Subject: UV-C tower for hospital rooms

We supply hospitals with cleaning equipment and want a mobile UV-C disinfection tower. Staff push it beside the bed of an empty room, plug it in, leave and start it by radio. We expect to sell 120 a year. This is a premium product: reliability comes before price, but the volume won't carry expensive tooling.

It must pass an 850 mm clear doorway whichever way its wheels point, and stand no higher than 1,500 mm. The mass limit is 65 kg. One person should move it on level vinyl with under 50 N. Keep 40 mm clear under it for ramps. Any push handle must hold 250 N. It must stand on a 10 degree slope and, as IEC 61010-1 asks, resist a push at the top of 20% of its weight.

We need at least 1 mW/cm² of UV-C at 1.3 m from its axis with new lamps. The openings that let the light out should begin 200 mm or less above the floor and reach at least 1,050 mm. A job ends on the dose that the room returns, not on a timer. The light must go out when anybody comes in, and come back only after a deliberate act at the tower.

Supply is a 120 V, 15 A hospital outlet (NEMA 5-15), up to 4 m away. Rated power is 1,400 W, and the continuous current may not pass 12 A. Rooms reach 30 °C, and jobs follow each other all day. The outside is wiped with disinfectant after every job.

Hospital technicians change lamps on site, under 2.7 m ceilings.

We assemble and test in house. Around us are the usual suppliers: foundries, plastics moulders and formers, machine shops, sheet-metal and welding firms, finishers, electronics and cable assemblers.

**Design reasoning**

**What the outlet and the room allow**

1. **Sixteen 80 W lamps on eight two-lamp ballasts.** Eight ballasts at 1.43 A and 0.3 A for the electronics make 11.7 A, or 1,400 W. Eighteen lamps would draw 13.2 A, over the 12 A limit. At 30% efficiency sixteen lamps give 16 × 80 × 0.3 = 384 W of UV-C. I estimate that 62% leaves the tower, so P = 238 W. For a line source L = 1.03 m long at D = 1.3 m, P(2α + sin 2α)/(2π²LD) with α = 0.38 gives 1.3 mW/cm². Twelve lamps would give 0.97 and fail; sixteen leave something for ageing.

2. **Lamps in a ring, electronics inside it.** Ballasts under the lamps would make a slimmer column. But even in a single flat layer, 30 mm high, they would lift the openings from 148 to 178 mm above the floor. With 200 allowed, that leaves 22 mm for the lamps' own plate, the relay board and cooling air, which is too little. So the lamps stand around a closed core, with their reflectors on a 425 mm circle.

**Getting light low without tipping over**

3. **A low base hung between high castors.** Castors under the base plate would put its underside at 175 mm instead of 78, and the openings would start at 245 mm. Instead, four milled 6061 outriggers sit on the castors, and risers carry the 10 mm base plate below them. At 65 kg, with two diagonal wheels carrying everything, a wheel takes 65 × 9.81 / 2 = 319 N. It acts up to 215 mm outside the riser's two M8 bolts, which have 14 mm of heel: about 2.6 kN per bolt.

4. **Castors on a 620 mm square.** They are bought medical castors with 140 mm wheels, ball bearings and brakes. A wheel reaches 105 mm from its swivel, so the widest stance is 620 + 210 = 830 mm, with 10 mm a side in the doorway. A turning wheel clears the base by about 60 mm. With all wheels trailing inward the tipping line is 310 − 35 = 275 mm from the axis. A push at 1,316 mm tips the tower at 275 / 1,316 = 20.9% of its weight, which leaves about 10 mm to spare for a centre of mass off the axis; a push at the top must prove it. A 540 mm square would leave 50 mm a side in the doorway and need shorter outriggers, but it would tip at 235 / 1,316 = 17.9%, short of the 20% required.

**Sending light out instead of back into the lamps**

5. **One polished tube per lamp, open over its front half.** A single mirrored drum has fewer pieces, but a dent means replacing all of it. Each tube is 70 mm across with a 1 mm wall. On the tube's axis a lamp would get its rear light straight back, and half would be lost. The lamp therefore stands 8 mm ahead of the axis.

6. **No frame load through quartz.** Four 6063 posts carry the head. Each lamp stands in a 38 mm quartz sleeve that stands on a PTFE locator in a soft O-ring, with 2 mm of float above it. Over 40 K the 1,116 mm column changes by 1.0 mm, so the float covers it. The tube is screwed at its foot and slides on its upper seat.

**Pushing and pulling it**

7. **Two upright bars on stainless standoffs that pass between the tubes.** The tubes leave a 12.9 mm gap, so the standoffs are 10 mm thick. A 250 N pull lies at 45 degrees to them: 177 N sideways, 90.5 mm from the post. If one of a bar's three standoffs took it all, it would see 16 N·m / 98 mm³ = 163 MPa, below the 205 MPa yield of annealed 303. With blocked wheels the tower tilts at 29% of its weight (275 / 943), so this load proves the handle and not the stability.

**Cooling the ballasts, not the lamps**

8. **One fan through the core.** About 120 W of losses in 17 l/s warm the air by 120 / (0.017 × 1.2 × 1,005) = 6 K. Air enters through a washable filter under the base and leaves through slots in the deck, 1.1 m higher. The sleeves are closed at the top, so the amalgam lamps stay hot and clean. The bought 12 V fan is rated 0.012 N·m at 2,800 rpm, with a peak of 0.024.

9. **Floor, ballast carrier and lid as one power core.** It is wired and tested on the bench and lowered through the deck. Four acetal cones locate it.

**Going dark when somebody comes in**

10. **Presence sensors every 45 degrees, each with a 90 degree lens.** Their fields overlap. Any sensor, the watchdog or the stop button opens three relays through wired logic, and only the arm button allows them to close again. A main relay in series with two bank relays means that one welded contact can't keep the lamps lit. Four UV-C probes measure what the room returns.

11. **A plastic shroud and radio cover on a metal head.** A closed metal head would shut the radio in. At 480 shroud quarters a year, vacuum forming needs only simple moulds. The cover floats on a sponge seal, and its screw holes are blind, so liquid can't run down their threads.

**Cord and wiring**

- The cord unplugs from a locking C19/C20 pair low at the rear, so nothing hangs on the tower while it moves.
- Mains passes a line filter and a 15 A breaker; each bank has an 8 A fuse in the core's lid.
- Ballast cables rise through bushings in the lid to the lamp sockets. Where mains leads cross the carrier, they run in sleeves.

**Making it**

- Laser-cut 5052: panels, deck, core sheets, shroud formers, filter parts; bent for the carrier and rails, rolled and welded for the tubes.
- Laser-cut and drilled 6061: base plate and top plate, the latter also routed. Milled 6061: outriggers, risers, inlet box. Turned 6061: lamp seats.
- Sawn 6063 profile: posts and seam posts.
- Turned PTFE, acetal, PET and stainless: locators, retainers, guides, bezels, handle parts.
- Vacuum-formed, routed and painted PC-ABS: shroud. Routed polycarbonate: radio cover.
- Coiled stainless: hold-down springs. Etched and soldered FR4: boards.
- Bought: castors, lamps, sleeves, ballasts, fan, supply, controls, connectors.

**Assembly and service**

1. Fit core guides and filter rails to the base, then risers, outriggers and castors; erect posts and handles.
2. Build the head on its deck and bolt it to the posts.
3. Lower in the tested power core.
4. Close each side with a panel and four tubes, then bring locators and upper seats in through the tubes' windows.
5. Fit inlet and filter, then sleeves, lamps and retainers from above.
6. Close the top with four screws; test earth, leakage, output and every stop input.

A lamp change removes the top, a socket and a hand-screwed retainer. Replacing a ballast is slower: its screws are reached from the front and their nuts from the rear, so four lamps and tubes come off each of these two sides first.

**Check against the brief**

- Doorway 850 mm: met, 830 mm at the widest.
- Height 1,500 mm: met, 1,322 mm over the cover's screws.
- Mass 65 kg: to be weighed. A tally of the pieces gives about 55 kg.
- Push under 50 N: to be tested; estimate 20 N.
- Clearance 40 mm: met, 48 mm under the inlet box.
- Handle 250 N: the standoffs hold by calculation; posts and screws are to be tested.
- Slope of 10 degrees: it doesn't tip, on an estimated centre of mass at 615 mm, which shifts 108 mm of the available 275. Whether the brakes hold it there is to be tested.
- Push of 20% at the top: not shown yet. The 20.9% holds for a centre of mass on the axis, and about 10 mm off it uses up the margin. Its offset must be worked out from the pieces' masses, and trimmed with ballast weight if it is larger; then a push must prove it.
- UV-C of 1 mW/cm²: to be tested; estimate 1.3.
- Openings from 200 to 1,050 mm: met, 148 to 1,180 mm. The outriggers, with their tops at 195 mm, still shade a low strip at the four corners.
- Radio start, dose control, shut-off and restart: provided for, to be tested.
- Supply of 12 A and 1,400 W: met on ratings at 120 V, 11.7 A. On weak mains, ballasts that hold their power draw more, about 12.3 A at 114 V. Their maker must state the current there; if it passes 12 A, we need ballasts that limit it.
- Outlet at 4 m: met, with about 4.9 m of cord.
- Back-to-back jobs at 30 °C: to be tested.
- Wiping: to be tested.
- Lamp change under 2.7 m: met. A 1,175 mm lamp lifted clear of the head reaches 2.49 m.
- Price: not costed. The processes need no expensive tooling at 120 a year.

design.py (build123d, millimetres) builds the pieces and their assembly, and ends with product, the parts list, where each made piece names the folder of its shop programs. Its other words: bodies: what moves as one, the first standing still; joins: how the copies of a body hold; joints: a tree, each at 0 in the pose drawn; holds_by: the pair that keeps a setting, or hand, or load; stops: copies that meet at the end of a range; rolls: how it runs on the floor; order: each copy with the way it comes from, and how far; show: about six seconds of the product at work; along: threaded on before the wire is fixed; yearly: how many are made in a year; spec: the ratings, loads, sizes and flows of such a product; drives: what moves each axis; harnesses: wires and cables with their ends, holds and runs, cut to length. Part 1 of 3:

FILE: design.py
import math

from build123d import *


# Lamp ring
LAMPS = 16
LAMP_STEP = 360 / LAMPS
LAMP_CIRCLE = 425
LAMP_ANGLES = [(k + 0.5) * LAMP_STEP for k in range(LAMPS)]
LAMP_ALONG = LAMP_CIRCLE / 2 * math.cos(math.radians(LAMP_STEP / 2))  # a lamp's axis, from the line between two lamps
LAMP_ASIDE = LAMP_CIRCLE / 2 * math.sin(math.radians(LAMP_STEP / 2))
CORNERS = [45, 135, 225, 315]  # outriggers, posts and the shroud's seams
SIDES = [0, 90, 180, 270]
REAR = SIDES[1]  # the side of the handles, the controls and the cord

# Threads: coarse pitch and clearance hole
PITCH = {3: 0.5, 4: 0.7, 5: 0.8, 8: 1.25, 12: 1.75}
CLEAR = {3: 3.4, 4: 4.5, 5: 5.5, 8: 9}
LEAD_IN = 0.5

# Base plate
BASE_D = 512
BASE_T = 10
BASE_Z = 78
BASE_TOP = BASE_Z + BASE_T
PILOT_D = 34  # takes the spigot of a lamp locator
BASE_OPENING, BASE_BAR, HEAD_ROOM = 220, (1, 29), 12  # under the power core; a bar between these y parts the cord's opening from the air's

# Outriggers
CASTOR_SQUARE = 620
CASTOR_R = CASTOR_SQUARE / math.sqrt(2)
CASTOR_H = 175
ARM_W, ARM_T, ARM_EDGE = 72, 20, 2
PAD_D, PAD_BLEND = 92, 15
TONGUE_R = 196  # the outrigger's tongue ends between two reflector tubes
SCALLOP_D = 72
RISER_R, RISER_T, RISER_COVE, RISER_LAND = 258, 28, 8, 1
RISER_H = CASTOR_H - BASE_TOP
RISER_BOLTS = 44
RISER_SCREWS = [(-RISER_BOLTS / 2, 22), (RISER_BOLTS / 2, 22), (0, 44)]  # y and height on its outer face: two lock the bolts, and one plugs the shipping crate's thread
RISER_SCREW_L, CRATE_THREAD, CRATE_DRILLED = 8, 16, 20
ARM_THREAD = 17
ARM_POCKET, ARM_POCKET_X, ARM_POCKET_H = (120, 48, 10), -94, 14  # in the underside
DOWEL_D, DOWEL_L, DOWEL_HOLE = 6, 16, 10

# Castors
WHEEL_D, WHEEL_W, WHEEL_RIM = 140, 32, 108
TRAIL = 35
TRAIL_ANGLE = -85
AXLE_D = 8
AXLE_Z = WHEEL_D / 2 - CASTOR_H
SWIVEL_D, SWIVEL_H, KING_PIN = 58, 6, 16
FORK_W, FORK_T = 54, 3
STEM_D, STEM_L = 12, 30
PEDAL_PIVOT = (27, -19)
PEDAL_W, PEDAL_PIN, PEDAL_TRAVEL, SHOE_D = 46, 6, 15, 8
PEDAL_RIB, PEDAL_RIB_AT, PEDAL_LIP, PEDAL_LIP_AT, PEDAL_LIP_LEAN = 4, (32, 5), 15, (67, -3), 70

# Head
DECK_Z, DECK_T = 1204, 3
DECK_TOP = DECK_Z + DECK_T
COLUMN_H = DECK_Z - BASE_TOP
TOP_D, TOP_Z, TOP_EDGE = 570, 1316, 12
EDGE_BREAK = 1
TOP_WEB, TOP_OPENING, TOP_HUB = 4, 274, 306
HEAD_H = TOP_Z - TOP_WEB - DECK_TOP
COVER_D, COVER_T, COVER_CIRCLE, COVER_SCREWS = 320, 3, 296, 8
LIMITER_D, LIMITER_L, LIMITER_BORE, LIMITER_HEAD = 6.5, 3.2, 4.3, (11, 0.8)  # steel sleeves take the screws' force; the cover floats on its seal under their heads
COVER_HOLE = LIMITER_D + 1  # room to grow when warm
SEAL_D, SEAL_CORD, SEAL_GROOVE = 279, 3, (4, 1.9)  # a sponge ring under the cover, inside its screws, squeezed 30%
COVER_DRILLED = 10  # blind, so that no liquid runs down the threads
SHROUD_T, SHROUD_H = 2, DECK_T + HEAD_H - 0.4  # it ends short of the top plate, to grow when warm
LOBE_CENTRE, LOBE_R, VALLEY_R, FLANK = 222, 48, 12, 2
CREST_R = LOBE_CENTRE + LOBE_R
TOP_RECESS = 2 * CREST_R + 1
SEAM_W, SEAM_WEB, SEAM_FLAT, SEAM_PLAY = 12, 4, 7, 0.2
SEAM_IN, SEAM_OUT, SEAM_EDGE = 232, 256, 0.4
SEAM_SCREW_R, SEAM_THREAD = 238, 14
FORMER_SCREWS = [(258 if k % 2 else 236, k * LAMP_STEP / 2) for k in range(1, 8)]  # radius and angle, over each lobe and valley of a quarter
FORMER_T, FORMER_W, FORMER_PLAY, FORMER_END = 5, 15, 0.8, 16
SENSOR_Z = 1277
PROBE_LOBE, PIR_LOBES = 0, [1, 3]  # counted from the left seam of a quarter
BEZEL_LAND, PROBE_LAND, LAND_SLOPE = (30, 2.6), (22, 1.5), 30  # across and deep: flats sunk into the lobes

# Controls, on flats raised in the three valleys of the rear quarter
CONTROL_R, CONTROL_Z, CONTROL_LAND, CONTROL_SLOPE, CONTROL_EDGE = 260, 1264, 40, 45, 5
CONTROLS = {"arm": (LAMP_STEP, 22.5), "stop": (2 * LAMP_STEP, 22.5), "mains": (3 * LAMP_STEP, 12.4)}  # angle and hole; D22 of IEC 60947-5-1
STOP_BARREL, STOP_COLLAR, STOP_HEAD, STOP_NUT = (22, 13), (29.5, 11), (40, 19), (29, 6)  # across and long
STOP_RISE, STOP_STEM, STOP_TRAVEL, STOP_LOCK = 39, 18, 5, (15, 4)
STOP_DEEP, STOP_COUPLING, STOP_BLOCK, STOP_ENTRY = 47, 6, (10, 38), 8
BUTTON_BARREL, BUTTON_HEAD, BUTTON_CAP, BUTTON_NUT = (22, 16), (25, 2.2), (17, 2.8), (25, 3)  # across and long
BUTTON_TRAVEL, BUTTON_DEEP, BUTTON_TAB_R, BUTTON_TAB_L = 3, 30, 5.5, 7
HOOK_STEM, HOOK_HEAD, HOOK_PLAY, HOOK_NOTCH = 5, 7, 0.8, 9  # a T on the deck holds the quarter's lower edge against a pull on the stop button

# Frame
POST_XY = 124
POST_R = POST_XY * math.sqrt(2)
POST_AF, POST_BACK, POST_WING, POST_THREAD = 25, 11, 2, 20
POST_EDGE, POST_DRILL, POST_DRILLED, PANEL_THREAD = 1, 6.8, 24, 7
POST_FACE = POST_AF * math.tan(math.radians(22.5))
PANEL_W, PANEL_T, PANEL_GAP = 258, 0.6, 0.5
PANEL_SCREWS = [136 + 340 * k for k in range(4)]
HANDLE_R, HANDLE_D, HANDLE_L, HANDLE_Z = 278, 12, 420, 943
HANDLE_ROWS = [-160, 0, 160]
HANDLE_CORNERS = CORNERS[:2]  # on the cord's side
STANDOFF_D, STANDOFF_STUD, STANDOFF_THREAD = 10, 7, 11
HANDLE_SPOT, HANDLE_THREAD, STANDOFF_RELIEF = 1.5, 9.4, (3.9, 1.5)
STANDOFF_SOCKET, SOCKET_PLAY = 12, 0.06  # the post takes a standoff's bending in a close socket
STANDOFF_L = round(HANDLE_R - HANDLE_D / 2 + HANDLE_SPOT - POST_R - POST_AF / 2) + STANDOFF_SOCKET

# One lamp station
TUBE_D, TUBE_WALL = 70, 1
TUBE_GAP, TUBE_TOP = 0.5, COLUMN_H - 1.5  # it ends short of the deck and slides on the upper seat; its seam is welded flush
WINDOW_FROM, WINDOW_TO, WINDOW_R = 148, 1180, 20
LAMP_AHEAD = 8  # lamp and sleeve stand ahead of the reflector's axis, so that mirrored rays pass beside the lamp: 62% of the light leaves the window
SLEEVE_D, SLEEVE_WALL, SLEEVE_FLOAT, SLEEVE_GRIP = 38, 1.5, 2, 20  # its upper end stands free to be gripped
SEAT_D, SEAT_BORE, SEAT_H, SEAT_MOUTH = 67.7, SLEEVE_D + 1, 20, (5, 6)  # a funnel leads the sleeve in
SEAT_SCREWS, SEAT_THREAD, SEAT_CROSS = [(-18, -21), (-18, 21)], 11, 7
ORING_CORD = 2.5  # soft silicone, 50 Shore A
GROOVE_D, GROOVE_W, GROOVE_Z = SLEEVE_D + 4.4, 3.15, 11.5  # the lower ring, squeezed 12%, lets a dry sleeve go with 25 to 55 N
COLLAR_H, NECK_D, NECK_H, NECK_PITCH, NECK_PLAY = 10, 48, 15, 1.5, 0.3  # the upper seat; its neck passes the deck
NECK_GLAND = (SLEEVE_D + 5.5, 2.15)  # open: the upper ring is slack until the retainer squeezes it by 14%
LOCATOR_D, LOCATOR_T, SPIGOT_D, SPIGOT_H = SEAT_BORE - 0.4, 8, PILOT_D - 0.4, 8
LOCATOR_BORE, LOCATOR_FLOOR, FUNNEL_D, BREATHER_D, BREATHER_R = 19, 4, 32, 4, 7
RETAINER_D, RETAINER_NUT, RETAINER_THREAD, RETAINER_RELIEF = 54, 11, 8, (NECK_D + 0.4, 2.5)
RETAINER_GRIP, RETAINER_BORE, RETAINER_T = 46, SLEEVE_D + 1, 4
RETAINER_ROOM = RETAINER_THREAD + SLEEVE_GRIP + SLEEVE_FLOAT
RETAINER_Z = DECK_Z + NECK_H - RETAINER_THREAD
SLEEVE_Z = BASE_TOP + LOCATOR_T
SLEEVE_L = DECK_Z + NECK_H + SLEEVE_GRIP - SLEEVE_Z
SPRING_D, SPRING_WIRE, SPRING_FITTED, SPRING_FREE, SPRING_COILS = 24, 1.5, 16, 26, 4  # holds the lamp down
NOSE_D, NOSE_LOW, NOSE_HIGH, NOSE_LEAD = 18.6, 17, 26, 2.5  # G10q four-pin base
LAMP_Z = BASE_TOP - LOCATOR_FLOOR + NOSE_LOW
LAMP_D, LAMP_L = 25, RETAINER_Z + RETAINER_ROOM - SPRING_FITTED - LAMP_Z  # from shoulder to shoulder
CAP_D, CAP_LOW, CAP_HIGH, CAP_FLOOR = 28, 26, 60, 6
PIN_D, PIN_L, PIN_GRID = 2.35, 7.5, (7.9, 6.35)  # G10q
SOCKET_D, SOCKET_H, SOCKET_ENTRY = 21, 22, 14  # its cable leaves at the side

# Sensors
BEZEL_D, BEZEL_FLANGE, BEZEL_THREAD, BEZEL_L = 28, 3, 22, 12
BEZEL_BORE, BEZEL_MOUTH, BEZEL_CONE = 12, 19, 7  # the bore clears a TO-5 can and its tab
BEZEL_SCREWS, BEZEL_PILOT, BEZEL_PILOT_L = 16.4, 1.7, 6
LENS_D, LENS_T, LENS_RISE = 22, 1.8, 2
LENS_RIM, LENS_SEAT, LENS_GROOVE = (23, 1, 5), 22.2, (23.2, 1.1)  # two barbs on its rim snap in behind a lip
BEZEL_HOLE, BEZEL_KEY, BEZEL_KEY_PLAY = 22.3, 10.2, 0.15  # a flat on the thread keys it in the shroud
GASKET_T, GASKET_FREE = 0.8, 1
PROBE_D, PROBE_THREAD, PROBE_L, PROBE_HOLE = 20, 12, 14, 12.4
SENSOR_BOARD_W, SENSOR_BOARD_UP, SENSOR_BOARD_DOWN, SENSOR_PLUG_Y = 18, 12, 26, -19
BOARD_T, BOARD_HOLE, SENSOR_BOARD_HOLE = 1.6, 3.2, 2.4

# Power core: floor, ballast carrier and lid lift out through the deck as one, with all that is wired on them.
CORE_T, FLOOR_D = DECK_T, 250
DECK_OPENING, LID_D, LID_SCREW_R = 264, 290, 139
FLOOR_TOP, LID_TOP = BASE_TOP + CORE_T, DECK_TOP + CORE_T
LID_ANGLES = [side + LAMP_STEP for side in SIDES]
INTAKE_W, INTAKE_ROWS = 10, {34: 200, 49: 188, 64: 168, 79: 140, 94: 96}  # y and length
INTAKE_TO = max(INTAKE_ROWS) + INTAKE_W / 2
GUIDE_R, GUIDE_D, GUIDE_TIP, GUIDE_LAND, GUIDE_H, GUIDE_THREAD, GUIDE_PLAY = 130, 24, 4, 5, 25, 12, 0.6  # four cones catch and clock the floor
BAIL_X, BAIL_SPAN, BAIL_H, BAIL_D, BAIL_BEND, BAIL_THREAD = 116, 100, 70, 8, 12, 10  # two handles on the lid stand above the cables
FUSES = {"LA": (-79, -79), "LB": (79, -79)}  # holders in the lid, by the bank that each feeds
HOLDER_THREAD, HOLDER_L, HOLDER_CAP, HOLDER_TABS, HOLDER_TAB_L = 10, 26, (15, 10), 7, 8
GLAND_AT, GLAND_HOLE = (-45, -75), 20.4  # M20 x 1.5, EN 60423
FLOOR_EARTHS = [(-80, -62), (-96, -36)]  # the cord's own stud, and the inner wiring's
LID_EARTH, DECK_EARTH, WASHER_T, LUG_T = (86, 76), (152, 80), 1, 0.8

# Air filter: a pad in a tray, which slides on two rails under the base plate and comes out at its rim
FOAM_L, FOAM_W, FOAM_T, TRAY_Y = 228, 80, 5, 64
TRAY_T, TRAY_W, TRAY_FROM, TRAY_TO, TRAY_CORNER = 1, 86, -232, 117, 6
TRAY_SCREW, TRAY_PULL, TRAY_PULL_D = (-222, 92), (-212, 50), 24
TRAY_WINDOW, TRAY_WINDOWS, TRAY_BAR = (50, 68, 4), 4, 4
RAIL_L, RAIL_SPAN, RAIL_FOOT, RAIL_LIP, RAIL_BEND, RAIL_SLOPE = 224, TRAY_W + 2.5, 15, 9, 1, 60
RAIL_SCREWS, RAIL_SCREW_Y = 120, 10
EXHAUST_R, EXHAUST_SLOT, EXHAUST_STEP, EXHAUST_SLOTS = 167, (22, 4), 3, 15  # in the deck, on each side

# Ballast carrier and what it carries; places are (x, height) on the carrier
CARRIER_W, CARRIER_T, CARRIER_BEND = 228, 1.5, 2
CARRIER_SIDE, CARRIER_FOOT, CARRIER_FOOT_W, CARRIER_RELIEF = 45, 24, 212, 6
CARRIER_SCREWS = [(-86, 15), (86, 15)]  # x and y, in floor and lid
FAN_NOTCH = (132, 75, 8)
GROMMET_HOLE, GROMMET_BORE, GROMMET_D, GROMMET_LIP, GROMMET_Z, MAINS_CROSSING = 18, 14, 23, 2, 575, (0, 320)
BALLAST_L, BALLAST_W, BALLAST_H, BALLAST_HOLES = 280, 42, 30, 296
BALLAST_X, BALLAST_Z = [-78, -26, 26, 78], 870
BALLAST_INLET, BALLAST_OUTLETS, BALLAST_PORT_H = -12, [-10, 10], 16
FILTER_AT, FILTER_SIZE, FILTER_HOLES = (-52, 220), (52, 56, 30), 68
FILTER_TABS, FILTER_TAB_H, TAB_L = 24, 18, 10
SUPPLY_AT, SUPPLY_SIZE, SUPPLY_HOLES = (58, 230), (51, 78, 28), 55
SUPPLY_STEP, SUPPLY_PITCH, SUPPLY_TERMINAL_H = 14, 7.62, 15
BREAKER_SIZE, BREAKER_TABS, BREAKER_NECK, BREAKER_BUTTON = (30, 16, 34), 16, 10, (8, 9)
RELAY_BOARD, RELAY_BOARD_Z, RELAY_STANDOFF = (210, 150), 420, 10
RELAY_HOLES = [(-98, -68), (0, -68), (98, -68), (-98, 2), (98, 2), (0, 38), (-52, 66), (52, 66)]
MAINS_PORT, SUPPLY_PORT, RELAY_LOW_PORT, RELAY_LINK_PORT = (-97, 30.5), (88, 26), (78, -60), (0, -55)  # on the relay board
FUSE_PORT = (44, 40)  # the sockets of the two fuse holders, on either side
LINK_NETS = ["GND", "GND", "COILS", "PERMIT_LOW", "BANK_A", "AMPS_A", "MAIN", "AMPS_B", "BANK_B", "CONTACT", "GND", "+12V"]
CLINCH_HOLE, STUD_HOLE, STANDOFF_HOLE = 5.4, 5, 4.2
TIE_SLOT, TIE_SLOTS = (3, 6), 8  # two slots leave a bridge for a cable tie
FEED_TIE_Z, LAMP_TIE_Z, LINK_TIES = 645, 1118, [690, 1040]
EARTH_TIE, MAINS_TIE, SUPPLY_TIE, SWITCH_TIES = (-100, 180), (-100, 320), (100, 330), [530, 800, 1070]
FUSE_LANE = 52  # the fuses' leads rise between the ballasts

# On lid and deck
FAN_S, FAN_T, FAN_HOLES, FAN_FLANGE, FAN_BORE, FAN_HUB = 120, 38, 105, 5, 116, 54
FAN_STRUT, FAN_BLADES = 4.5, 5
GUARD_WIRE, GUARD_PITCH, GUARD_RINGS = 1.6, 6.2, 9
CONTROLLER_S, CONTROLLER_HOLES, CONTROLLER_LIFT = 130, 120, 30
SENSOR_PORT_R, SENSOR_PORTS = 57, {0: -42, 1: -12, 3: 42}  # the controller's socket for each lobe, along its edge
BUSHING_R, BUSHING_HOLE, BUSHING_BORE = 105, 19.1, 16  # 3/4 inch snap bushings
BUSHING_L, BUSHING_HEAD, BUSHING_FINGER, BUSHING_BARB = 9, 1.5, 5, 0.4
BUSHING_ANGLES = [(2 * k + 1) * LAMP_STEP for k in range(LAMPS // 2)]
SMALL_BUSHINGS, SMALL_HOLE, SMALL_BORE = [(14, -116), (-14, 116), (-78, 84)], 12.7, 9.6  # link cable, fan lead and the breaker's leads
FAN_TIE_Y = 82
DECK_TIE_R, DECK_TIE_TURN = 150, {0: -5, 1: 5, 3: 5}  # degrees beside each sensor's lobe
CONTROL_TIES = {"arm": (DECK_TIE_R, 74), "stop": (DECK_TIE_R, 92), "mains": (172, 119)}  # radius and angle

# Mains cord
CORD_D = 9.6
CORD_WAY = [(35, 460), (130, 470), (255, 435), (380, 380), (495, 310), (660, 205), (815, 120), (960, 15), (1050, -55), (1130, -95), (1250, -120)]
COIL_AT, COIL_R, COIL_STEP, COIL_TURN = (1380, -330), 195, 16, 990  # the rest of its 5 m lies coiled round the plug
PLUG_AT = (1340, -253)  # where the cord enters the plug
PLUG_W, PLUG_BODY, PLUG_RELIEF, PLUG_WALL = 33, 42, 16, 4
GLAND_THREAD, GLAND_AF, GLAND_DROP, GLAND_REACH, GLAND_NECK = 20, 25, 25, 48, 10  # an elbow that points to the rear
GLAND_BORE, GLAND_CAP = 14, 18
INLET_GLAND_H, INLET_GLAND_HEX, INLET_GLAND_NECK = 27, 6.5, 8

# Cord inlet, in a closed box under the rear rim; depths count from the box's face
BOX_FACE_R, BOX_W, BOX_H, BOX_L = 280, 60, 30, 80  # it ends short of the seat screws
BOX_CUTOUT, BOX_CUTOUT_L, BOX_ROOM_R, BOX_ROOM_L = (32.5, 24.5, 4.5), 22, 9.5, 71
BOX_SCREWS, BOX_SCREW_L, BOX_COUNTERBORE = 46, BOX_L / 2, (9.5, 5)
INLET_FLANGE, INLET_BODY, INLET_L = (53, BOX_H, 3), (32, 24, 5), 20
INLET_SCREWS, INLET_THREAD, INLET_DRILLED = 42, 9, 11
INLET_MOUTH, INLET_DEEP = (29, 21, 3.5), 20  # C20 of IEC 60320
INLET_PIN, INLET_PINS = (5, 2, 17), [(-6.5, -4), (6.5, -4), (0, 4)]  # C20: live, neutral and earth
CONNECTOR_NOSE, CONNECTOR_BODY, CONNECTOR_L = (28, 20, 3.5), (34, 27, 5), 42  # C19 of IEC 60320

UP = (Align.CENTER, Align.CENTER, Align.MIN)
DOWN = (Align.CENTER, Align.CENTER, Align.MAX)
FLIP = Rot(180, 0, 0)


def polar(radius, angle, z=0):
    return (radius * math.cos(math.radians(angle)), radius * math.sin(math.radians(angle)), z)


def pair(distance):
    return (-distance / 2, distance / 2)


def flank_angle(flat):
    """The slope between a lobe and a valley whose floor is flat over that half width."""
    aside = LOBE_CENTRE * math.sin(math.radians(LAMP_STEP / 2)) - flat
    radii = LOBE_R + VALLEY_R
    return math.degrees(math.asin(aside / math.hypot(radii, FLANK)) - math.atan2(FLANK, radii))


MID_SLOPE, END_SLOPE = flank_angle(0), flank_angle(SEAM_FLAT)
SEAM_R = polar(LOBE_CENTRE, LAMP_STEP / 2)[0] + polar(LOBE_R + VALLEY_R, END_SLOPE)[0] - polar(FLANK, END_SLOPE)[1] - VALLEY_R
VALLEY_CENTRE = polar(LOBE_CENTRE, LAMP_STEP / 2)[0] + polar(LOBE_R + VALLEY_R, MID_SLOPE)[0] - polar(FLANK, MID_SLOPE)[1]
SEAM_GAP = SEAM_WEB / 2 + SEAM_PLAY
NOTCH_W, NOTCH_R = SEAM_W / 2 + 2 * SEAM_PLAY, 1.5
NOTCH_Y = (SEAM_R - SHROUD_T - NOTCH_W) / math.sqrt(2) - NOTCH_R
END_LOBE, MID_LOBE = END_SLOPE + LAMP_STEP + MID_SLOPE, LAMP_STEP + 2 * MID_SLOPE
FLUTE_TURNS = [-END_SLOPE, END_LOBE, -2 * MID_SLOPE, MID_LOBE, -2 * MID_SLOPE, MID_LOBE, -2 * MID_SLOPE, END_LOBE, -END_SLOPE]
POST_OUTLINE = [(x, side * y) for side in (1, -1) for x, y in [
    (POST_AF / 2, POST_FACE / 2), (POST_FACE / 2, POST_AF / 2), (POST_WING, POST_AF / 2),
    (POST_WING - (POST_AF - POST_BACK) / 2, POST_BACK / 2), (-POST_AF / 2, POST_BACK / 2)][::side]]
SEAM_OUTLINE = [(x - SEAM_SCREW_R, side * y) for side in (1, -1) for x, y in [
    (SEAM_OUT, SEAM_W / 2), (SEAM_R + SEAM_PLAY, SEAM_W / 2), (SEAM_R + SEAM_PLAY, SEAM_WEB / 2),
    (SEAM_R - SHROUD_T - SEAM_PLAY, SEAM_WEB / 2), (SEAM_R - SHROUD_T - SEAM_PLAY, SEAM_W / 2), (SEAM_IN, SEAM_W / 2)][::side]]
FEED_X = [x + side * BALLAST_INLET for x in BALLAST_X for side in (1, -1)]  # in line with each ballast's mains socket
CARRIER_TIES = ([(x, FEED_TIE_Z) for x in FEED_X] + [(x, LAMP_TIE_Z) for x in BALLAST_X]
                + [(x, z) for x in (-FUSE_LANE, 0, FUSE_LANE) for z in LINK_TIES] + [(0, z) for z in SWITCH_TIES] + [EARTH_TIE, MAINS_TIE, SUPPLY_TIE])
GROMMETS = [(x, GROMMET_Z) for x in FEED_X[1::2]] + [MAINS_CROSSING]
SENSORS = ([(corner, lobe, f"PIR{2 * q + k}") for q, corner in enumerate(CORNERS) for k, lobe in enumerate(PIR_LOBES, 1)]
           + [(corner, PROBE_LOBE, f"UV{q}") for q, corner in enumerate(CORNERS, 1)])
DECK_TIES = [(DECK_TIE_R, corner + LAMP_ANGLES[lobe] + DECK_TIE_TURN[lobe]) for corner, lobe, _ in SENSORS] + list(CONTROL_TIES.values())
LANDS = {PROBE_LOBE: PROBE_LAND, **dict.fromkeys(PIR_LOBES, BEZEL_LAND)}
RAIL_DROP = FOAM_T + TRAY_T
RAIL_RUN = RAIL_DROP / math.tan(math.radians(RAIL_SLOPE))
RAIL_HOLES = [(x, TRAY_Y + y) for y in pair(RAIL_SPAN + 2 * RAIL_SCREW_Y) for x in pair(RAIL_SCREWS)]
BOX_HOLES = [(x, BOX_FACE_R - BOX_SCREW_L) for x in pair(BOX_SCREWS)]


def flutes(inset):
    """The line of one shroud quarter from seam to seam, that far inside its outer face."""
    with BuildLine() as line:
        last = Line((SEAM_R - inset, SEAM_GAP), (SEAM_R - inset, SEAM_FLAT))
        for k, turn in enumerate(FLUTE_TURNS, 1):
            arc = JernArc(last @ 1, last % 1, LOBE_R - inset if turn > 0 else VALLEY_R + inset, turn)
            last = Line(arc @ 1, arc @ 1 + (arc % 1) * (FLANK if k < len(FLUTE_TURNS) else SEAM_FLAT - SEAM_GAP))
    return line.line


def station_holes(pilot):
    with BuildSketch() as holes:
        with Locations((LAMP_AHEAD, 0)):
            Circle(pilot / 2)
        with Locations(*SEAT_SCREWS):
            Circle(CLEAR[4] / 2)
    return holes.sketch


def base_openings():
    with BuildSketch() as openings:
        with Locations(Rot(0, 0, 90)):
            Circle(BASE_OPENING / 2)
        for y, width in ((BASE_BAR[0], BASE_BAR[1] - BASE_BAR[0]), (INTAKE_TO, BASE_OPENING)):
            with Locations((0, y)):
                Rectangle(BASE_D, width, align=(Align.CENTER, Align.MIN), mode=Mode.SUBTRACT)
        fillet([v for v in openings.vertices() if v.Y > 0], BASE_T / 2)
        with Locations(*CARRIER_SCREWS):
            Circle(HEAD_ROOM / 2)
    return openings.sketch


# ---- Chassis ----

def make_base_plate():
    with BuildPart() as plate:
        with BuildSketch():
            Circle(BASE_D / 2)
            with PolarLocations(RISER_R + RISER_T / 2, 4, CORNERS[0]):  # an ear under each riser
                RectangleRounded(2 * RISER_T, ARM_W, ARM_EDGE, align=(Align.MAX, Align.CENTER))
            with PolarLocations(LAMP_CIRCLE / 2, LAMPS, LAMP_ANGLES[0]):
                add(station_holes(PILOT_D), mode=Mode.SUBTRACT)
            with PolarLocations(RISER_R, 4, CORNERS[0]):
                with GridLocations(0, RISER_BOLTS, 1, 2):
                    Circle(CLEAR[8] / 2, mode=Mode.SUBTRACT)
            with PolarLocations(POST_R, 4, CORNERS[0]):
                Circle(CLEAR[8] / 2, mode=Mode.SUBTRACT)
            add(base_openings(), mode=Mode.SUBTRACT)
            with PolarLocations(GUIDE_R, 4, CORNERS[0]):
                Circle(5 / 2, mode=Mode.SUBTRACT)
            with Locations(*RAIL_HOLES):
                Circle(3 / 2, mode=Mode.SUBTRACT)
            with Locations(TRAY_SCREW):
                Circle(CLEAR[3] / 2, mode=Mode.SUBTRACT)
            with Locations(*BOX_HOLES):
                Circle(5 / 2, mode=Mode.SUBTRACT)
        extrude(amount=BASE_T)
        with Locations((0, 0, BASE_T)):
            with PolarLocations(RISER_R, 4, CORNERS[0]):
                CounterSinkHole(DOWEL_D / 2, DOWEL_D / 2 + LEAD_IN, counter_sink_angle=90)
    return plate.part


def make_riser():
    with BuildPart() as riser:
        with BuildSketch(Plane.XZ):
            with Locations((-RISER_T / 2, 0)):
                Rectangle(RISER_T + RISER_COVE, RISER_H, align=(Align.MIN, Align.MIN))
            with Locations((RISER_T / 2, RISER_H - RISER_LAND)):  # a cove blends it into the outrigger
                RectangleRounded(RISER_T, 2 * RISER_H, RISER_COVE, align=(Align.MIN, Align.MAX), mode=Mode.SUBTRACT)
        extrude(amount=ARM_W / 2, both=True)
        with GridLocations(0, RISER_BOLTS, 1, 2):
            Cylinder(CLEAR[8] / 2, RISER_H, align=UP, mode=Mode.SUBTRACT)
        with Locations(FLIP, Pos(0, 0, RISER_H)):
            CounterSinkHole(DOWEL_D / 2, DOWEL_D / 2 + LEAD_IN, DOWEL_HOLE, 90)
        for y, z in RISER_SCREWS:
            with Locations(Plane((RISER_T / 2, y, z), z_dir=(1, 0, 0))):
                CounterSinkHole(8 / 2, 8 / 2 + EDGE_BREAK, RISER_T / 2 if y else CRATE_DRILLED, 90)
    return riser.part


def outrigger_plan():
    """About the castor's stem, with the tower toward -x."""
    with BuildSketch() as plan:
        Rectangle(CASTOR_R - TONGUE_R, ARM_W, align=(Align.MAX, Align.CENTER))
        Circle(PAD_D / 2)
        fillet([v for v in plan.vertices() if -PAD_D / 2 < v.X < 0], PAD_BLEND)
        with Locations(*[(LAMP_ALONG - CASTOR_R, y) for y in pair(2 * LAMP_ASIDE)]):
            Circle(SCALLOP_D / 2, mode=Mode.SUBTRACT)
        fillet([v for v in plan.vertices() if v.X < -PAD_D], ARM_EDGE + 1)
    return plan.sketch


def make_outrigger():
    with BuildPart() as arm:
        extrude(outrigger_plan(), amount=ARM_T)
        fillet(arm.edges().group_by(Axis.Z)[-1], ARM_EDGE)
        Cylinder(STEM_D / 2, ARM_T, align=UP, mode=Mode.SUBTRACT)  # M12 castor stem
        with Locations(Pos(RISER_R - CASTOR_R, 0) * FLIP):
            CounterSinkHole(DOWEL_D / 2, DOWEL_D / 2 + LEAD_IN, DOWEL_HOLE, 90)
            with GridLocations(0, RISER_BOLTS, 1, 2):
                Hole(8 / 2, ARM_THREAD)
        with BuildSketch():
            with Locations((ARM_POCKET_X, 0)):
                RectangleRounded(*ARM_POCKET)
        extrude(amount=ARM_POCKET_H, mode=Mode.SUBTRACT)
    return arm.part


def make_castor_head():
    with BuildPart() as head:
        Cylinder(SWIVEL_D / 2, SWIVEL_H, align=DOWN)  # dust cap over the double ball race
        fillet(head.edges().sort_by(Axis.Z)[-1], SWIVEL_H / 2)
        Cylinder(KING_PIN / 2, SWIVEL_H + FORK_T + 1, align=DOWN)
        with Locations((0, 0, -SWIVEL_H - FORK_T - 0.4)):
            Cylinder(KING_PIN, 2, align=DOWN)  # lower race, riveted on
        Cylinder(STEM_D / 2, STEM_L, align=UP)
        chamfer(head.edges().sort_by(Axis.Z)[-1], 1)
    return head.part


def make_castor_fork():
    top = -SWIVEL_H - 0.2
    with BuildPart() as fork:
        with BuildSketch(Plane.XY.offset(top)):  # a pressed hood, round in front and open behind
            Circle(FORK_W / 2)
            Rectangle(2 * TRAIL, FORK_W, align=(Align.MIN, Align.CENTER))
        extrude(amount=-CASTOR_H)
        with BuildSketch(Plane.XY.offset(top - FORK_T)):
            Circle(FORK_W / 2 - FORK_T)
            Rectangle(2 * TRAIL, FORK_W - 2 * FORK_T, align=(Align.MIN, Align.CENTER))
        extrude(amount=-CASTOR_H, mode=Mode.SUBTRACT)
        with BuildSketch(Plane.XZ) as legs:
            Polygon((-30, top), (-30, top - 16), (-8, top - 30), (TRAIL - 9, AXLE_Z - 12), (TRAIL + 13, AXLE_Z - 12), (TRAIL + 9, top - 14), (28, top), align=None)
            fillet(legs.vertices().group_by(Axis.Y)[0], 10)
        extrude(amount=FORK_W, both=True, mode=Mode.INTERSECT)
        with Locations(Location((TRAIL, 0, AXLE_Z), (90, 0, 0))):
            Cylinder(AXLE_D / 2, FORK_W)
        for side in (-1, 1):  # the axle bolt's head and nut
            with BuildSketch(Plane.XZ.offset(side * FORK_W / 2)):
                with Locations((TRAIL, AXLE_Z)):
                    RegularPolygon(13 / 2, 6, major_radius=False)
            extrude(amount=side * 5)
        with Locations(Location((PEDAL_PIVOT[0], 0, PEDAL_PIVOT[1]), (90, 0, 0))):
            Cylinder(PEDAL_PIN / 2, FORK_W + 3)
        Cylinder(KING_PIN / 2 + 0.1, SWIVEL_H + FORK_T + 1, align=DOWN, mode=Mode.SUBTRACT)
    return fork.part


def make_castor_pedal():
    """About its pivot, released; pressed down, its shoe lies on the top of the tread."""
    shoe = Vector(TRAIL - PEDAL_PIVOT[0], AXLE_Z + (WHEEL_D + SHOE_D) / 2 - PEDAL_PIVOT[1]).rotate(Axis.Z, PEDAL_TRAVEL)
    with BuildPart() as pedal:
        with BuildSketch(Plane.XZ):
            with BuildLine():
                ThreePointArc((0, 6), (32, 5), (62, -6))
                Polyline((62, -6), (68, -3), (70, -6), (62, -12))
                ThreePointArc((62, -12), (45, -5), (28, -1))
                Polyline((28, -1), (shoe.X, shoe.Y), (0, -5), (0, 6))
            make_face()
            Circle(PEDAL_PIN + 0.5)
            with Locations(shoe):
                Circle(SHOE_D / 2)
            with Locations(PEDAL_RIB_AT):  # a rib across the tread, and a lip at the toe
                Circle(PEDAL_RIB / 2)
            with Locations(PEDAL_LIP_AT):
                SlotOverall(PEDAL_LIP, PEDAL_RIB, rotation=PEDAL_LIP_LEAN)
            Circle(PEDAL_PIN / 2 + 0.05, mode=Mode.SUBTRACT)
        extrude(amount=PEDAL_W / 2, both=True)
        with BuildSketch(Plane.XZ):  # hub between the fork's cheeks
            Circle(PEDAL_PIN)
            Circle(PEDAL_PIN / 2 + 0.05, mode=Mode.SUBTRACT)
        extrude(amount=FORK_W / 2 - FORK_T - 0.1, both=True)
    return pedal.part


def make_castor_wheel():
    hub, rim = FORK_W / 2 - FORK_T - 0.2, WHEEL_RIM / 2
    half = [(AXLE_D / 2 + 0.1, hub), (10, hub), (14, 17), (rim - 12, 13), (rim - 10, 9), (rim - 5, 9), (rim - 3, WHEEL_W / 2), (rim, WHEEL_W / 2)]
    with BuildPart() as wheel:  # centre with thread guards
        with BuildSketch(Plane.XZ):
            Polygon(*[(r, -z) for r, z in half], *half[::-1], align=None)
        revolve(axis=Axis.Z)
    return wheel.part


def make_castor_tyre():
    with BuildPart() as tyre:
        Cylinder(WHEEL_D / 2, WHEEL_W)
        fillet(tyre.edges().filter_by(GeomType.CIRCLE), 12)
        Cylinder(WHEEL_RIM / 2, WHEEL_W, mode=Mode.SUBTRACT)
    return tyre.part


# ---- Frame and core ----

def make_post():
    with BuildPart() as post:
        with BuildSketch() as section:
            Polygon(*POST_OUTLINE, align=None)
            fillet(section.vertices(), POST_EDGE)
        extrude(amount=COLUMN_H)
        with Locations((0, 0, 0), (0, 0, COLUMN_H)):
            Cylinder(8 / 2, 2 * POST_THREAD, mode=Mode.SUBTRACT)
            Cylinder(POST_DRILL / 2, 2 * POST_DRILLED, mode=Mode.SUBTRACT)
        with Locations(*[Plane(polar(POST_AF / 2, side, z - BASE_TOP), z_dir=polar(1, side)) for z in PANEL_SCREWS for side in (-45, 45)]):
            Cylinder(3 / 2, POST_AF / 2 - 2, align=DOWN, mode=Mode.SUBTRACT)
    return post.part


def make_handle_post():
    with BuildPart() as post:
        add(make_post())
        with Locations(*[Plane((POST_AF / 2, 0, HANDLE_Z + row - BASE_TOP), z_dir=(1, 0, 0)) for row in HANDLE_ROWS]):
            CounterBoreHole(CLEAR[5] / 2, (STANDOFF_D + SOCKET_PLAY) / 2, STANDOFF_SOCKET, POST_AF)
    return post.part


def make_handle_bar():
    with BuildPart() as bar:
        Cylinder(HANDLE_D / 2, HANDLE_L)
        chamfer(bar.edges().filter_by(GeomType.CIRCLE), EDGE_BREAK)
        with Locations(*[Plane((-HANDLE_D / 2, 0, row), z_dir=(-1, 0, 0)) for row in HANDLE_ROWS]):
            CounterBoreHole(5 / 2, STANDOFF_D / 2 + 0.1, HANDLE_SPOT, HANDLE_SPOT + HANDLE_THREAD)
    return bar.part


def make_handle_standoff():
    with BuildPart() as standoff:
        Cylinder(STANDOFF_D / 2, STANDOFF_L, align=UP)
        chamfer(standoff.edges().filter_by(GeomType.CIRCLE), LEAD_IN)
        Cylinder(STANDOFF_RELIEF[0] / 2, STANDOFF_L + STANDOFF_RELIEF[1], align=UP)
        with Locations((0, 0, STANDOFF_L + STANDOFF_STUD)):
            Cylinder(5 / 2, STANDOFF_STUD - STANDOFF_RELIEF[1], align=DOWN)
        chamfer(standoff.edges().sort_by(Axis.Z)[-1], LEAD_IN)
        Cylinder(5 / 2, STANDOFF_THREAD, align=UP, mode=Mode.SUBTRACT)
    return standoff.part


def make_core_panel():
    with BuildPart() as panel:
        with BuildSketch():
            RectangleRounded(PANEL_W, COLUMN_H - PANEL_GAP, 2, align=(Align.CENTER, Align.MIN))  # it stands on the base, so that no air passes the filter by
            with Locations(*[(x, z - BASE_TOP) for x in pair(2 * POST_XY) for z in PANEL_SCREWS]):
                Circle(CLEAR[3] / 2, mode=Mode.SUBTRACT)
        extrude(amount=PANEL_T)
    return panel.part


def make_core_floor():
    with BuildPart() as floor:
        with BuildSketch():
            Circle(FLOOR_D / 2)
            for y, length in INTAKE_ROWS.items():
                with Locations((0, y)):
                    SlotOverall(length, INTAKE_W, mode=Mode.SUBTRACT)
            with PolarLocations(GUIDE_R, 4, CORNERS[0]):
                Circle((GUIDE_D + GUIDE_PLAY) / 2, mode=Mode.SUBTRACT)
            with Locations(*CARRIER_SCREWS):
                Circle(CLEAR[4] / 2, mode=Mode.SUBTRACT)
            with Locations(GLAND_AT):
                Circle(GLAND_HOLE / 2, mode=Mode.SUBTRACT)
            with Locations(*FLOOR_EARTHS):
                Circle(STUD_HOLE / 2, mode=Mode.SUBTRACT)
        extrude(amount=CORE_T)
    return floor.part


def make_core_lid():
    with BuildPart() as lid:
        with BuildSketch():
            Circle(LID_D / 2)
            Circle(FAN_BORE / 2, mode=Mode.SUBTRACT)
            with PolarLocations(LID_SCREW_R, 4, LID_ANGLES[0]):
                Circle(CLEAR[4] / 2, mode=Mode.SUBTRACT)
            with GridLocations(FAN_HOLES, FAN_HOLES, 2, 2):  # 120 mm fan pattern
                Circle(CLEAR[4] / 2, mode=Mode.SUBTRACT)
            with Locations(*CARRIER_SCREWS, *GridLocations(2 * BAIL_X, BAIL_SPAN, 2, 2)):
                Circle(CLEAR[4] / 2, mode=Mode.SUBTRACT)
            with Locations(*FUSES.values()):
                Circle(PROBE_HOLE / 2, mode=Mode.SUBTRACT)
            with GridLocations(CONTROLLER_HOLES, CONTROLLER_HOLES, 2, 2):
                Circle(3 / 2, mode=Mode.SUBTRACT)
            with PolarLocations(BUSHING_R, len(BUSHING_ANGLES), BUSHING_ANGLES[0]):
                Circle(BUSHING_HOLE / 2, mode=Mode.SUBTRACT)
            with Locations(*SMALL_BUSHINGS):
                Circle(SMALL_HOLE / 2, mode=Mode.SUBTRACT)
            with Locations(LID_EARTH):
                Circle(STUD_HOLE / 2, mode=Mode.SUBTRACT)
            with Locations((SMALL_BUSHINGS[1][0], FAN_TIE_Y)):
                with GridLocations(TIE_SLOTS, 0, 2, 1):
                    SlotOverall(TIE_SLOT[1], TIE_SLOT[0], rotation=90, mode=Mode.SUBTRACT)
        extrude(amount=CORE_T)
    return lid.part


def carrier_openings():
    """Holes and tie slots of the carrier's web, by x and height."""
    with BuildSketch() as openings:
        with Locations(*GROMMETS):
            Circle(GROMMET_HOLE / 2)
        with Locations(*[(x, BALLAST_Z + z) for x in BALLAST_X for z in pair(BALLAST_HOLES)], *[(FILTER_AT[0] + x, FILTER_AT[1]) for x in pair(FILTER_HOLES)]):
            Circle(CLEAR[4] / 2)
        with Locations(*[(SUPPLY_AT[0], SUPPLY_AT[1] + z) for z in pair(SUPPLY_HOLES)]):
            Circle(CLEAR[3] / 2)
        with Locations(*[(x, RELAY_BOARD_Z + z) for x, z in RELAY_HOLES]):
            Circle(STANDOFF_HOLE / 2)
        with Locations(*CARRIER_TIES):
            with GridLocations(TIE_SLOTS, 0, 2, 1):
                SlotOverall(TIE_SLOT[1], TIE_SLOT[0], rotation=90)
    return openings.sketch


def make_ballast_carrier():
    """The web lies about y = 0, and the flanges point to +y."""
    middle, outer, behind = BASE_TOP + COLUMN_H / 2, CARRIER_BEND + CARRIER_T, (Align.CENTER, Align.MIN)
    with BuildPart() as carrier:
        channels = ((Plane((0, -CARRIER_T / 2, middle)), CARRIER_W, CARRIER_SIDE, COLUMN_H - 2 * CARRIER_RELIEF),
                    (Plane((0, -CARRIER_T / 2, middle), (0, 0, -1), (1, 0, 0)), COLUMN_H, CARRIER_FOOT, CARRIER_FOOT_W))
        for plane, width, leg, length in channels:
            with BuildSketch(plane):
                RectangleRounded(width, 2 * leg, outer, align=behind)
                with Locations((0, CARRIER_T)):
                    RectangleRounded(width - 2 * CARRIER_T, 2 * leg, CARRIER_BEND, align=behind, mode=Mode.SUBTRACT)
                Rectangle(width, leg, align=behind, mode=Mode.INTERSECT)
            extrude(amount=length / 2, both=True)
        with BuildSketch(Plane.XZ):
            with Locations((0, DECK_Z)):
                RectangleRounded(FAN_NOTCH[0], 2 * FAN_NOTCH[1], FAN_NOTCH[2])
        extrude(amount=CARRIER_FOOT, both=True, mode=Mode.SUBTRACT)
        extrude(Plane.XZ * carrier_openings(), amount=CARRIER_T, both=True, mode=Mode.SUBTRACT)
        with Locations(*[(x, y, middle) for x, y in CARRIER_SCREWS]):
            Cylinder(CLINCH_HOLE / 2, COLUMN_H, mode=Mode.SUBTRACT)
    return carrier.part


def make_core_guide():
    with BuildPart() as guide:
        with BuildSketch(Plane.XZ):
            Polygon((0, 0), (GUIDE_D / 2, 0), (GUIDE_D / 2, GUIDE_LAND), (GUIDE_TIP / 2, GUIDE_H), (0, GUIDE_H), align=None)
        revolve(axis=Axis.Z)
        Cylinder(5 / 2, GUIDE_THREAD, align=UP, mode=Mode.SUBTRACT)
    return guide.part


def make_filter_tray():
    with BuildPart() as tray:
        with BuildSketch():
            with Locations((TRAY_FROM, TRAY_Y)):
                RectangleRounded(TRAY_TO - TRAY_FROM, TRAY_W, TRAY_CORNER, align=(Align.MIN, Align.CENTER))
            with Locations((0, TRAY_Y)):
                with GridLocations(TRAY_WINDOW[0] + TRAY_BAR, 0, TRAY_WINDOWS, 1):
                    RectangleRounded(*TRAY_WINDOW, mode=Mode.SUBTRACT)
            with Locations(TRAY_PULL):
                Circle(TRAY_PULL_D / 2, mode=Mode.SUBTRACT)
            with Locations(TRAY_SCREW):
                Circle(STANDOFF_HOLE / 2, mode=Mode.SUBTRACT)
        extrude(amount=TRAY_T)
    return tray.part


def make_filter_rail():
    """A Z of sheet: its foot lies under z = 0, and its lip, on the side of -y, carries the tray."""
    foot, lip = -TRAY_T / 2, -RAIL_DROP - TRAY_T / 2
    with BuildPart() as rail:
        with BuildSketch(Plane.YZ):
            with BuildLine():
                FilletPolyline((RAIL_FOOT, foot), (RAIL_RUN, foot), (0, lip), (-RAIL_LIP, lip), radius=RAIL_BEND + TRAY_T / 2)
            trace(line_width=TRAY_T)
        extrude(amount=RAIL_L / 2, both=True)
        with Locations(*[(x, RAIL_SCREW_Y) for x in pair(RAIL_SCREWS)]):
            Hole(CLEAR[3] / 2)
    return rail.part


def make_filter_pad():
    with BuildPart() as pad:
        Box(FOAM_L, FOAM_W, FOAM_T, align=UP)
    return pad.part


# ---- Lamp station ----

def make_reflector_tube():
    """Rolled from sheet. Its window faces +x; the ends that close round are the lower cup and the upper collar."""
    with BuildPart() as tube:
        with BuildSketch(Plane.XY.offset(TUBE_GAP)):
            Circle(TUBE_D / 2)
            Circle(TUBE_D / 2 - TUBE_WALL, mode=Mode.SUBTRACT)
        extrude(amount=TUBE_TOP - TUBE_GAP)
        with BuildSketch(Plane.XZ):
            with Locations((0, WINDOW_FROM - BASE_TOP)):
                RectangleRounded(TUBE_D, WINDOW_TO - WINDOW_FROM, WINDOW_R, align=(Align.MIN, Align.MIN))
        extrude(amount=TUBE_D, both=True, mode=Mode.SUBTRACT)
        with Locations(Plane((0, 0, SEAT_CROSS), z_dir=(-1, 0, 0))):
            Cylinder(CLEAR[3] / 2, TUBE_D, align=UP, mode=Mode.SUBTRACT)
    return tube.part


def seat_ring(height):
    """What both seats have: a spigot for the tube, and the sleeve's bore ahead of its axis."""
    with BuildPart() as ring:
        Cylinder(SEAT_D / 2, height, align=UP)
        chamfer(ring.edges().sort_by(Axis.Z)[-1], EDGE_BREAK)
        with Locations((LAMP_AHEAD, 0)):
            Hole(SEAT_BORE / 2)
    return ring.part


def make_sleeve_seat():
    with BuildPart() as seat:
        add(seat_ring(SEAT_H))
        with Locations((LAMP_AHEAD, 0, SEAT_H)):
            Cone(SEAT_BORE / 2, SEAT_BORE / 2 + SEAT_MOUTH[0], SEAT_MOUTH[1], align=DOWN, mode=Mode.SUBTRACT)
        with Locations((LAMP_AHEAD, 0, GROOVE_Z)):
            Cylinder(GROOVE_D / 2, GROOVE_W, mode=Mode.SUBTRACT)
        with Locations(*SEAT_SCREWS):
            Cylinder(4 / 2, SEAT_THREAD, align=UP, mode=Mode.SUBTRACT)
        with Locations(Plane((-SEAT_D / 2, 0, SEAT_CROSS), z_dir=(1, 0, 0))):
            Cylinder(3 / 2, SEAT_THREAD, align=UP, mode=Mode.SUBTRACT)
    return seat.part

def make_upper_seat():
    """Its shoulder bears on the deck at z = 0, and its neck points to -z."""
    with BuildPart() as seat:
        with Locations((LAMP_AHEAD, 0)):
            Cylinder(NECK_D / 2, NECK_H, align=DOWN)  # M48 x 1.5
            chamfer(seat.edges().sort_by(Axis.Z)[0], EDGE_BREAK)
            Hole(SEAT_BORE / 2)
        with Locations((LAMP_AHEAD, 0, -NECK_H)):
            Cylinder(NECK_GLAND[0] / 2, NECK_GLAND[1], align=UP, mode=Mode.SUBTRACT)
        add(seat_ring(COLLAR_H))
        with Locations(*SEAT_SCREWS):
            Hole(4 / 2)
    return seat.part


def make_locator():
    """The sleeve stands on its rim; a funnel leads the lamp's nose, turned any way, onto its floor."""
    with BuildPart() as locator:
        Cylinder(LOCATOR_D / 2, LOCATOR_T, align=UP)
        Cylinder(SPIGOT_D / 2, SPIGOT_H, align=DOWN)
        rims = locator.edges().filter_by(GeomType.CIRCLE).group_by(Axis.Z)
        chamfer(rims[0] + rims[-1], LEAD_IN)
        Cone(LOCATOR_BORE / 2, FUNNEL_D / 2, LOCATOR_T, align=UP, mode=Mode.SUBTRACT)
        Cylinder(LOCATOR_BORE / 2, LOCATOR_FLOOR, align=DOWN, mode=Mode.SUBTRACT)
        with Locations((BREATHER_R, 0)):
            Hole(BREATHER_D / 2)
    return locator.part


def make_retainer():
    """A knurled cap, screwed onto the upper seat by hand: it closes the O-ring's gland, centres the lamp and bears on its spring."""
    with BuildPart() as retainer:
        Cylinder(RETAINER_D / 2, RETAINER_NUT, align=UP)
        Cylinder(RETAINER_GRIP / 2, RETAINER_ROOM + RETAINER_T, align=UP)
        chamfer(retainer.edges().sort_by(Axis.Z)[-1], EDGE_BREAK)
        Cylinder(NECK_D / 2, RETAINER_THREAD, align=UP, mode=Mode.SUBTRACT)
        with Locations((0, 0, RETAINER_THREAD)):
            Cylinder(RETAINER_RELIEF[0] / 2, RETAINER_RELIEF[1], align=DOWN, mode=Mode.SUBTRACT)
        Cylinder(RETAINER_BORE / 2, RETAINER_ROOM, align=UP, mode=Mode.SUBTRACT)
        Hole(LOCATOR_BORE / 2)
        with Locations((0, 0, RETAINER_ROOM)):
            Cone(LOCATOR_BORE / 2 + EDGE_BREAK, LOCATOR_BORE / 2, EDGE_BREAK, align=UP, mode=Mode.SUBTRACT)
    return retainer.part


def make_o_ring(bore, cord):
    with BuildPart() as ring:
        Torus((bore + cord) / 2, cord / 2)
    return ring.part


def make_quartz_sleeve():
    with BuildPart() as sleeve:
        Cylinder(SLEEVE_D / 2, SLEEVE_L, align=UP)
        Cylinder(SLEEVE_D / 2 - SLEEVE_WALL, SLEEVE_L, align=UP, mode=Mode.SUBTRACT)
    return sleeve.part


def make_uv_lamp():
    with BuildPart() as envelope:
        with Locations((0, 0, LAMP_L / 2)):
            Cylinder(LAMP_D / 2, LAMP_L - 2 * CAP_FLOOR)
    return envelope.part


def make_ceramic_caps():
    """The lamp's two caps, its four pins, and the two return wires from the lower filament."""
    with BuildPart() as caps:
        Cylinder(CAP_D / 2, CAP_LOW, align=UP)
        with Locations((0, 0, LAMP_L)):
            Cylinder(CAP_D / 2, CAP_HIGH, align=DOWN)
        add(make_uv_lamp(), mode=Mode.SUBTRACT)  # the envelope is cemented into them
        Cylinder(NOSE_D / 2, NOSE_LOW, align=DOWN)
        with Locations((0, 0, LAMP_L)):
            Cylinder(NOSE_D / 2, NOSE_HIGH, align=UP)
        rims = caps.edges().filter_by(GeomType.CIRCLE).sort_by(Axis.Z)
        chamfer([rims[0], rims[-1]], NOSE_LEAD)
        with Locations((0, 0, LAMP_L + NOSE_HIGH)):
            with GridLocations(*PIN_GRID, 2, 2):
                Cylinder(PIN_D / 2, PIN_L, align=UP)
        with Locations(*[polar((LAMP_D + CAP_D) / 4, angle, LAMP_L / 2) for angle in (170, 190)]):
            Cylinder(0.4, LAMP_L - CAP_LOW)
    return caps.part


def make_hold_down_spring():
    return make_ring(SPRING_D - 2 * SPRING_WIRE, SPRING_D, SPRING_FITTED)


def make_socket():
    with BuildPart() as socket:
        Cylinder(SOCKET_D / 2, SOCKET_H, align=UP)
        chamfer(socket.edges().sort_by(Axis.Z)[-1], 4)
        with GridLocations(*PIN_GRID, 2, 2):
            Cylinder(PIN_D / 2, PIN_L + 1, align=UP, mode=Mode.SUBTRACT)
    return socket.part


# ---- Head ----

def shroud_hook():
    """About the centre of a valley: its stem passes the shroud's notch, and its head lies in the valley."""
    with BuildSketch() as hook:
        with Locations((HOOK_PLAY, 0)):
            Circle(VALLEY_R)
        with Locations((HOOK_HEAD - VALLEY_R, 0)):
            Rectangle(LOBE_R, LOBE_R, align=(Align.MIN, Align.CENTER), mode=Mode.SUBTRACT)
            fillet(hook.vertices(), NOTCH_R)
            Rectangle(VALLEY_R, HOOK_STEM, align=(Align.MAX, Align.CENTER))
    return hook.sketch


def make_deck():
    inset = SHROUD_T + 2 * SEAM_PLAY
    rim = flutes(inset)
    with BuildPart() as deck:
        with BuildSketch():
            with BuildLine():
                for corner in CORNERS:
                    add(rim.rotate(Axis.Z, corner))
                    Line(*[Vector(SEAM_R - inset, y).rotate(Axis.Z, corner) for y in pair(2 * SEAM_GAP)])
            make_face()
            with PolarLocations(SEAM_OUT, 4, CORNERS[0]):  # tabs under the seam posts carry the shroud
                Rectangle(SEAM_OUT - SEAM_IN, SEAM_W, align=(Align.MAX, Align.CENTER))
            with PolarLocations(VALLEY_CENTRE, 1, REAR):
                add(shroud_hook())
            Circle(DECK_OPENING / 2, mode=Mode.SUBTRACT)
            with PolarLocations(LAMP_CIRCLE / 2, LAMPS, LAMP_ANGLES[0]):
                add(station_holes(NECK_D + NECK_PLAY), mode=Mode.SUBTRACT)
            for side in SIDES:  # the cooling air and the sounder's tone leave downward, behind the reflectors
                with PolarLocations(EXHAUST_R, EXHAUST_SLOTS, side - EXHAUST_STEP * (EXHAUST_SLOTS - 1) / 2, EXHAUST_STEP * EXHAUST_SLOTS):
                    SlotOverall(*EXHAUST_SLOT, mode=Mode.SUBTRACT)
            with PolarLocations(SEAM_SCREW_R, 4, CORNERS[0]):
                Circle(CLEAR[5] / 2, mode=Mode.SUBTRACT)
            with PolarLocations(POST_R, 4, CORNERS[0]):
                Circle(CLEAR[8] / 2, mode=Mode.SUBTRACT)
            with PolarLocations(LID_SCREW_R, 4, LID_ANGLES[0]):
                Circle(CLINCH_HOLE / 2, mode=Mode.SUBTRACT)
            with Locations(DECK_EARTH):
                Circle(STUD_HOLE / 2, mode=Mode.SUBTRACT)
            with Locations(*[Rot(0, 0, angle) * Pos(radius, 0) for radius, angle in DECK_TIES]):
                with GridLocations(0, TIE_SLOTS, 1, 2):
                    SlotOverall(TIE_SLOT[1], TIE_SLOT[0], mode=Mode.SUBTRACT)
        extrude(amount=DECK_T)
    return deck.part


def on_shroud(radius, angle, z):
    """A plane that faces outward, with y up; a quarter lies about +x, and the angle counts from its seam."""
    return Plane(polar(radius, angle - CORNERS[0], z - DECK_Z), polar(1, angle + CORNERS[0]), polar(1, angle - CORNERS[0]))


def control_pad(inset):
    radius, rise = CONTROL_LAND / 2 - inset * math.tan(math.radians(CONTROL_SLOPE / 2)), VALLEY_R + 2
    with BuildPart() as pad:
        Cone(radius + rise / math.tan(math.radians(CONTROL_SLOPE)), radius, rise, align=DOWN)
        fillet(pad.edges().sort_by(Axis.Z)[-1], CONTROL_EDGE - inset)
    return pad.part


def shroud_form(inset, controls, beyond=0):
    """All that lies behind a quarter's outer face and that far inside it, running on beyond its edges."""
    flank = SEAM_R - inset
    with BuildPart() as form:
        with BuildSketch(Plane.XY.offset(-beyond).rotated((0, 0, -CORNERS[0]))):
            with BuildLine():
                add(flutes(inset))
                Polyline(*dict.fromkeys([(SEAM_GAP, flank), (SEAM_GAP - beyond, flank), (SEAM_GAP - beyond, SEAM_IN), (SEAM_IN, SEAM_GAP - beyond), (flank, SEAM_GAP - beyond), (flank, SEAM_GAP)]))
            make_face()
        extrude(amount=SHROUD_H + 2 * beyond)
        for lobe, (across, deep) in LANDS.items():
            radius, rise = across / 2 + inset * math.tan(math.radians(LAND_SLOPE / 2)), deep + 1
            with Locations(on_shroud(CREST_R - deep - inset, LAMP_ANGLES[lobe], SENSOR_Z)):
                Cone(radius, radius + rise / math.tan(math.radians(LAND_SLOPE)), rise, align=UP, mode=Mode.SUBTRACT)
        for angle, _ in controls:
            with Locations(on_shroud(CONTROL_R - inset, angle, CONTROL_Z)):
                add(control_pad(inset))
    return form.part


def bezel_hole():
    with BuildSketch() as hole:
        Circle(BEZEL_HOLE / 2)
        with Locations((0, BEZEL_KEY + BEZEL_KEY_PLAY)):
            Rectangle(BEZEL_HOLE, BEZEL_HOLE, align=(Align.CENTER, Align.MIN), mode=Mode.SUBTRACT)
    return hole.sketch


def shroud_quarter(controls):
    with BuildPart() as shroud:
        add(shroud_form(0, controls))
        add(shroud_form(SHROUD_T, controls, 1), mode=Mode.SUBTRACT)
        with BuildSketch(Plane.YZ):  # notches over the deck's tabs
            with GridLocations(2 * (NOTCH_Y + NOTCH_W), 0, 2, 1):
                RectangleRounded(2 * NOTCH_W, 2 * DECK_T, NOTCH_R)
        extrude(amount=CREST_R, mode=Mode.SUBTRACT)
        with BuildSketch(*[on_shroud(CREST_R, LAMP_ANGLES[lobe], SENSOR_Z) for lobe in PIR_LOBES]):
            add(bezel_hole())
        extrude(amount=-BEZEL_L, mode=Mode.SUBTRACT)
        for angle, z, hole in [(LAMP_ANGLES[PROBE_LOBE], SENSOR_Z, PROBE_HOLE), *[(angle, CONTROL_Z, hole) for angle, hole in controls]]:
            with Locations(on_shroud(CREST_R, angle, z)):
                Hole(hole / 2, LOBE_R)
    return shroud.part


def make_shroud():
    return shroud_quarter([])


def make_rear_shroud():
    with BuildPart() as shroud:
        add(shroud_quarter(CONTROLS.values()))
        with BuildSketch(Plane.YZ):  # a notch over the stem of the deck's hook
            RectangleRounded(HOOK_NOTCH, 2 * DECK_T, NOTCH_R)
        extrude(amount=CREST_R, mode=Mode.SUBTRACT)
    return shroud.part


def make_seam_post():
    with BuildPart() as post:
        with BuildSketch() as section:
            Polygon(*SEAM_OUTLINE, align=None)
            fillet(section.vertices(), SEAM_EDGE)
        extrude(amount=HEAD_H)
        with Locations((0, 0, 0), (0, 0, HEAD_H)):
            Cylinder(5 / 2, 2 * SEAM_THREAD, mode=Mode.SUBTRACT)
    return post.part


def make_shroud_former():
    """Screwed under the top plate, it backs the upper edge of a shroud quarter."""
    insets = (SHROUD_T + FORMER_PLAY, SHROUD_T + FORMER_PLAY + FORMER_W)
    with BuildPart() as former:
        with BuildSketch():
            with BuildLine():
                add([flutes(inset) for inset in insets])
                Line(*[(SEAM_R - inset, SEAM_GAP) for inset in insets])
                Line(*[(SEAM_GAP, SEAM_R - inset) for inset in insets])
            make_face()
            with Locations((FORMER_END, FORMER_END)):
                Rectangle(TOP_D, TOP_D, align=Align.MIN, mode=Mode.INTERSECT)
            with Locations(*[polar(*screw) for screw in FORMER_SCREWS]):
                Circle(4 / 2, mode=Mode.SUBTRACT)
        extrude(amount=FORMER_T)
    return former.part


def make_top_plate():
    with BuildPart() as plate:
        Cylinder(TOP_D / 2, TOP_EDGE, align=DOWN)
        chamfer(plate.edges().filter_by(GeomType.CIRCLE), EDGE_BREAK)
        Hole(TOP_OPENING / 2)
        with BuildSketch(Plane.XY.offset(-TOP_EDGE)):  # the recess takes the shroud's upper edge
            Circle(TOP_RECESS / 2)
            Circle(TOP_HUB / 2, mode=Mode.SUBTRACT)
        extrude(amount=TOP_EDGE - TOP_WEB, mode=Mode.SUBTRACT)
        with BuildSketch():
            Circle(SEAL_D / 2 + SEAL_GROOVE[0])
            Circle(SEAL_D / 2, mode=Mode.SUBTRACT)
        extrude(amount=-SEAL_GROOVE[1], mode=Mode.SUBTRACT)
        with PolarLocations(SEAM_SCREW_R, 4, CORNERS[0]):
            Hole(CLEAR[5] / 2)
        with Locations(*[polar(radius, corner + angle) for corner in CORNERS for radius, angle in FORMER_SCREWS]):
            Hole(CLEAR[4] / 2)
        with PolarLocations(COVER_CIRCLE / 2, COVER_SCREWS):
            Hole(4 / 2, COVER_DRILLED)
    return plate.part


def make_radio_cover():
    with BuildPart() as cover:
        Cylinder(COVER_D / 2, COVER_T, align=UP)
        chamfer(cover.edges().sort_by(Axis.Z)[-1], EDGE_BREAK)
        with PolarLocations(COVER_CIRCLE / 2, COVER_SCREWS):
            Hole(COVER_HOLE / 2)
    return cover.part


def make_cover_limiter():
    with BuildPart() as limiter:
        Cylinder(LIMITER_D / 2, LIMITER_L, align=UP)
        with Locations((0, 0, LIMITER_L)):
            Cylinder(LIMITER_HEAD[0] / 2, LIMITER_HEAD[1], align=UP)
        Hole(LIMITER_BORE / 2)
    return limiter.part
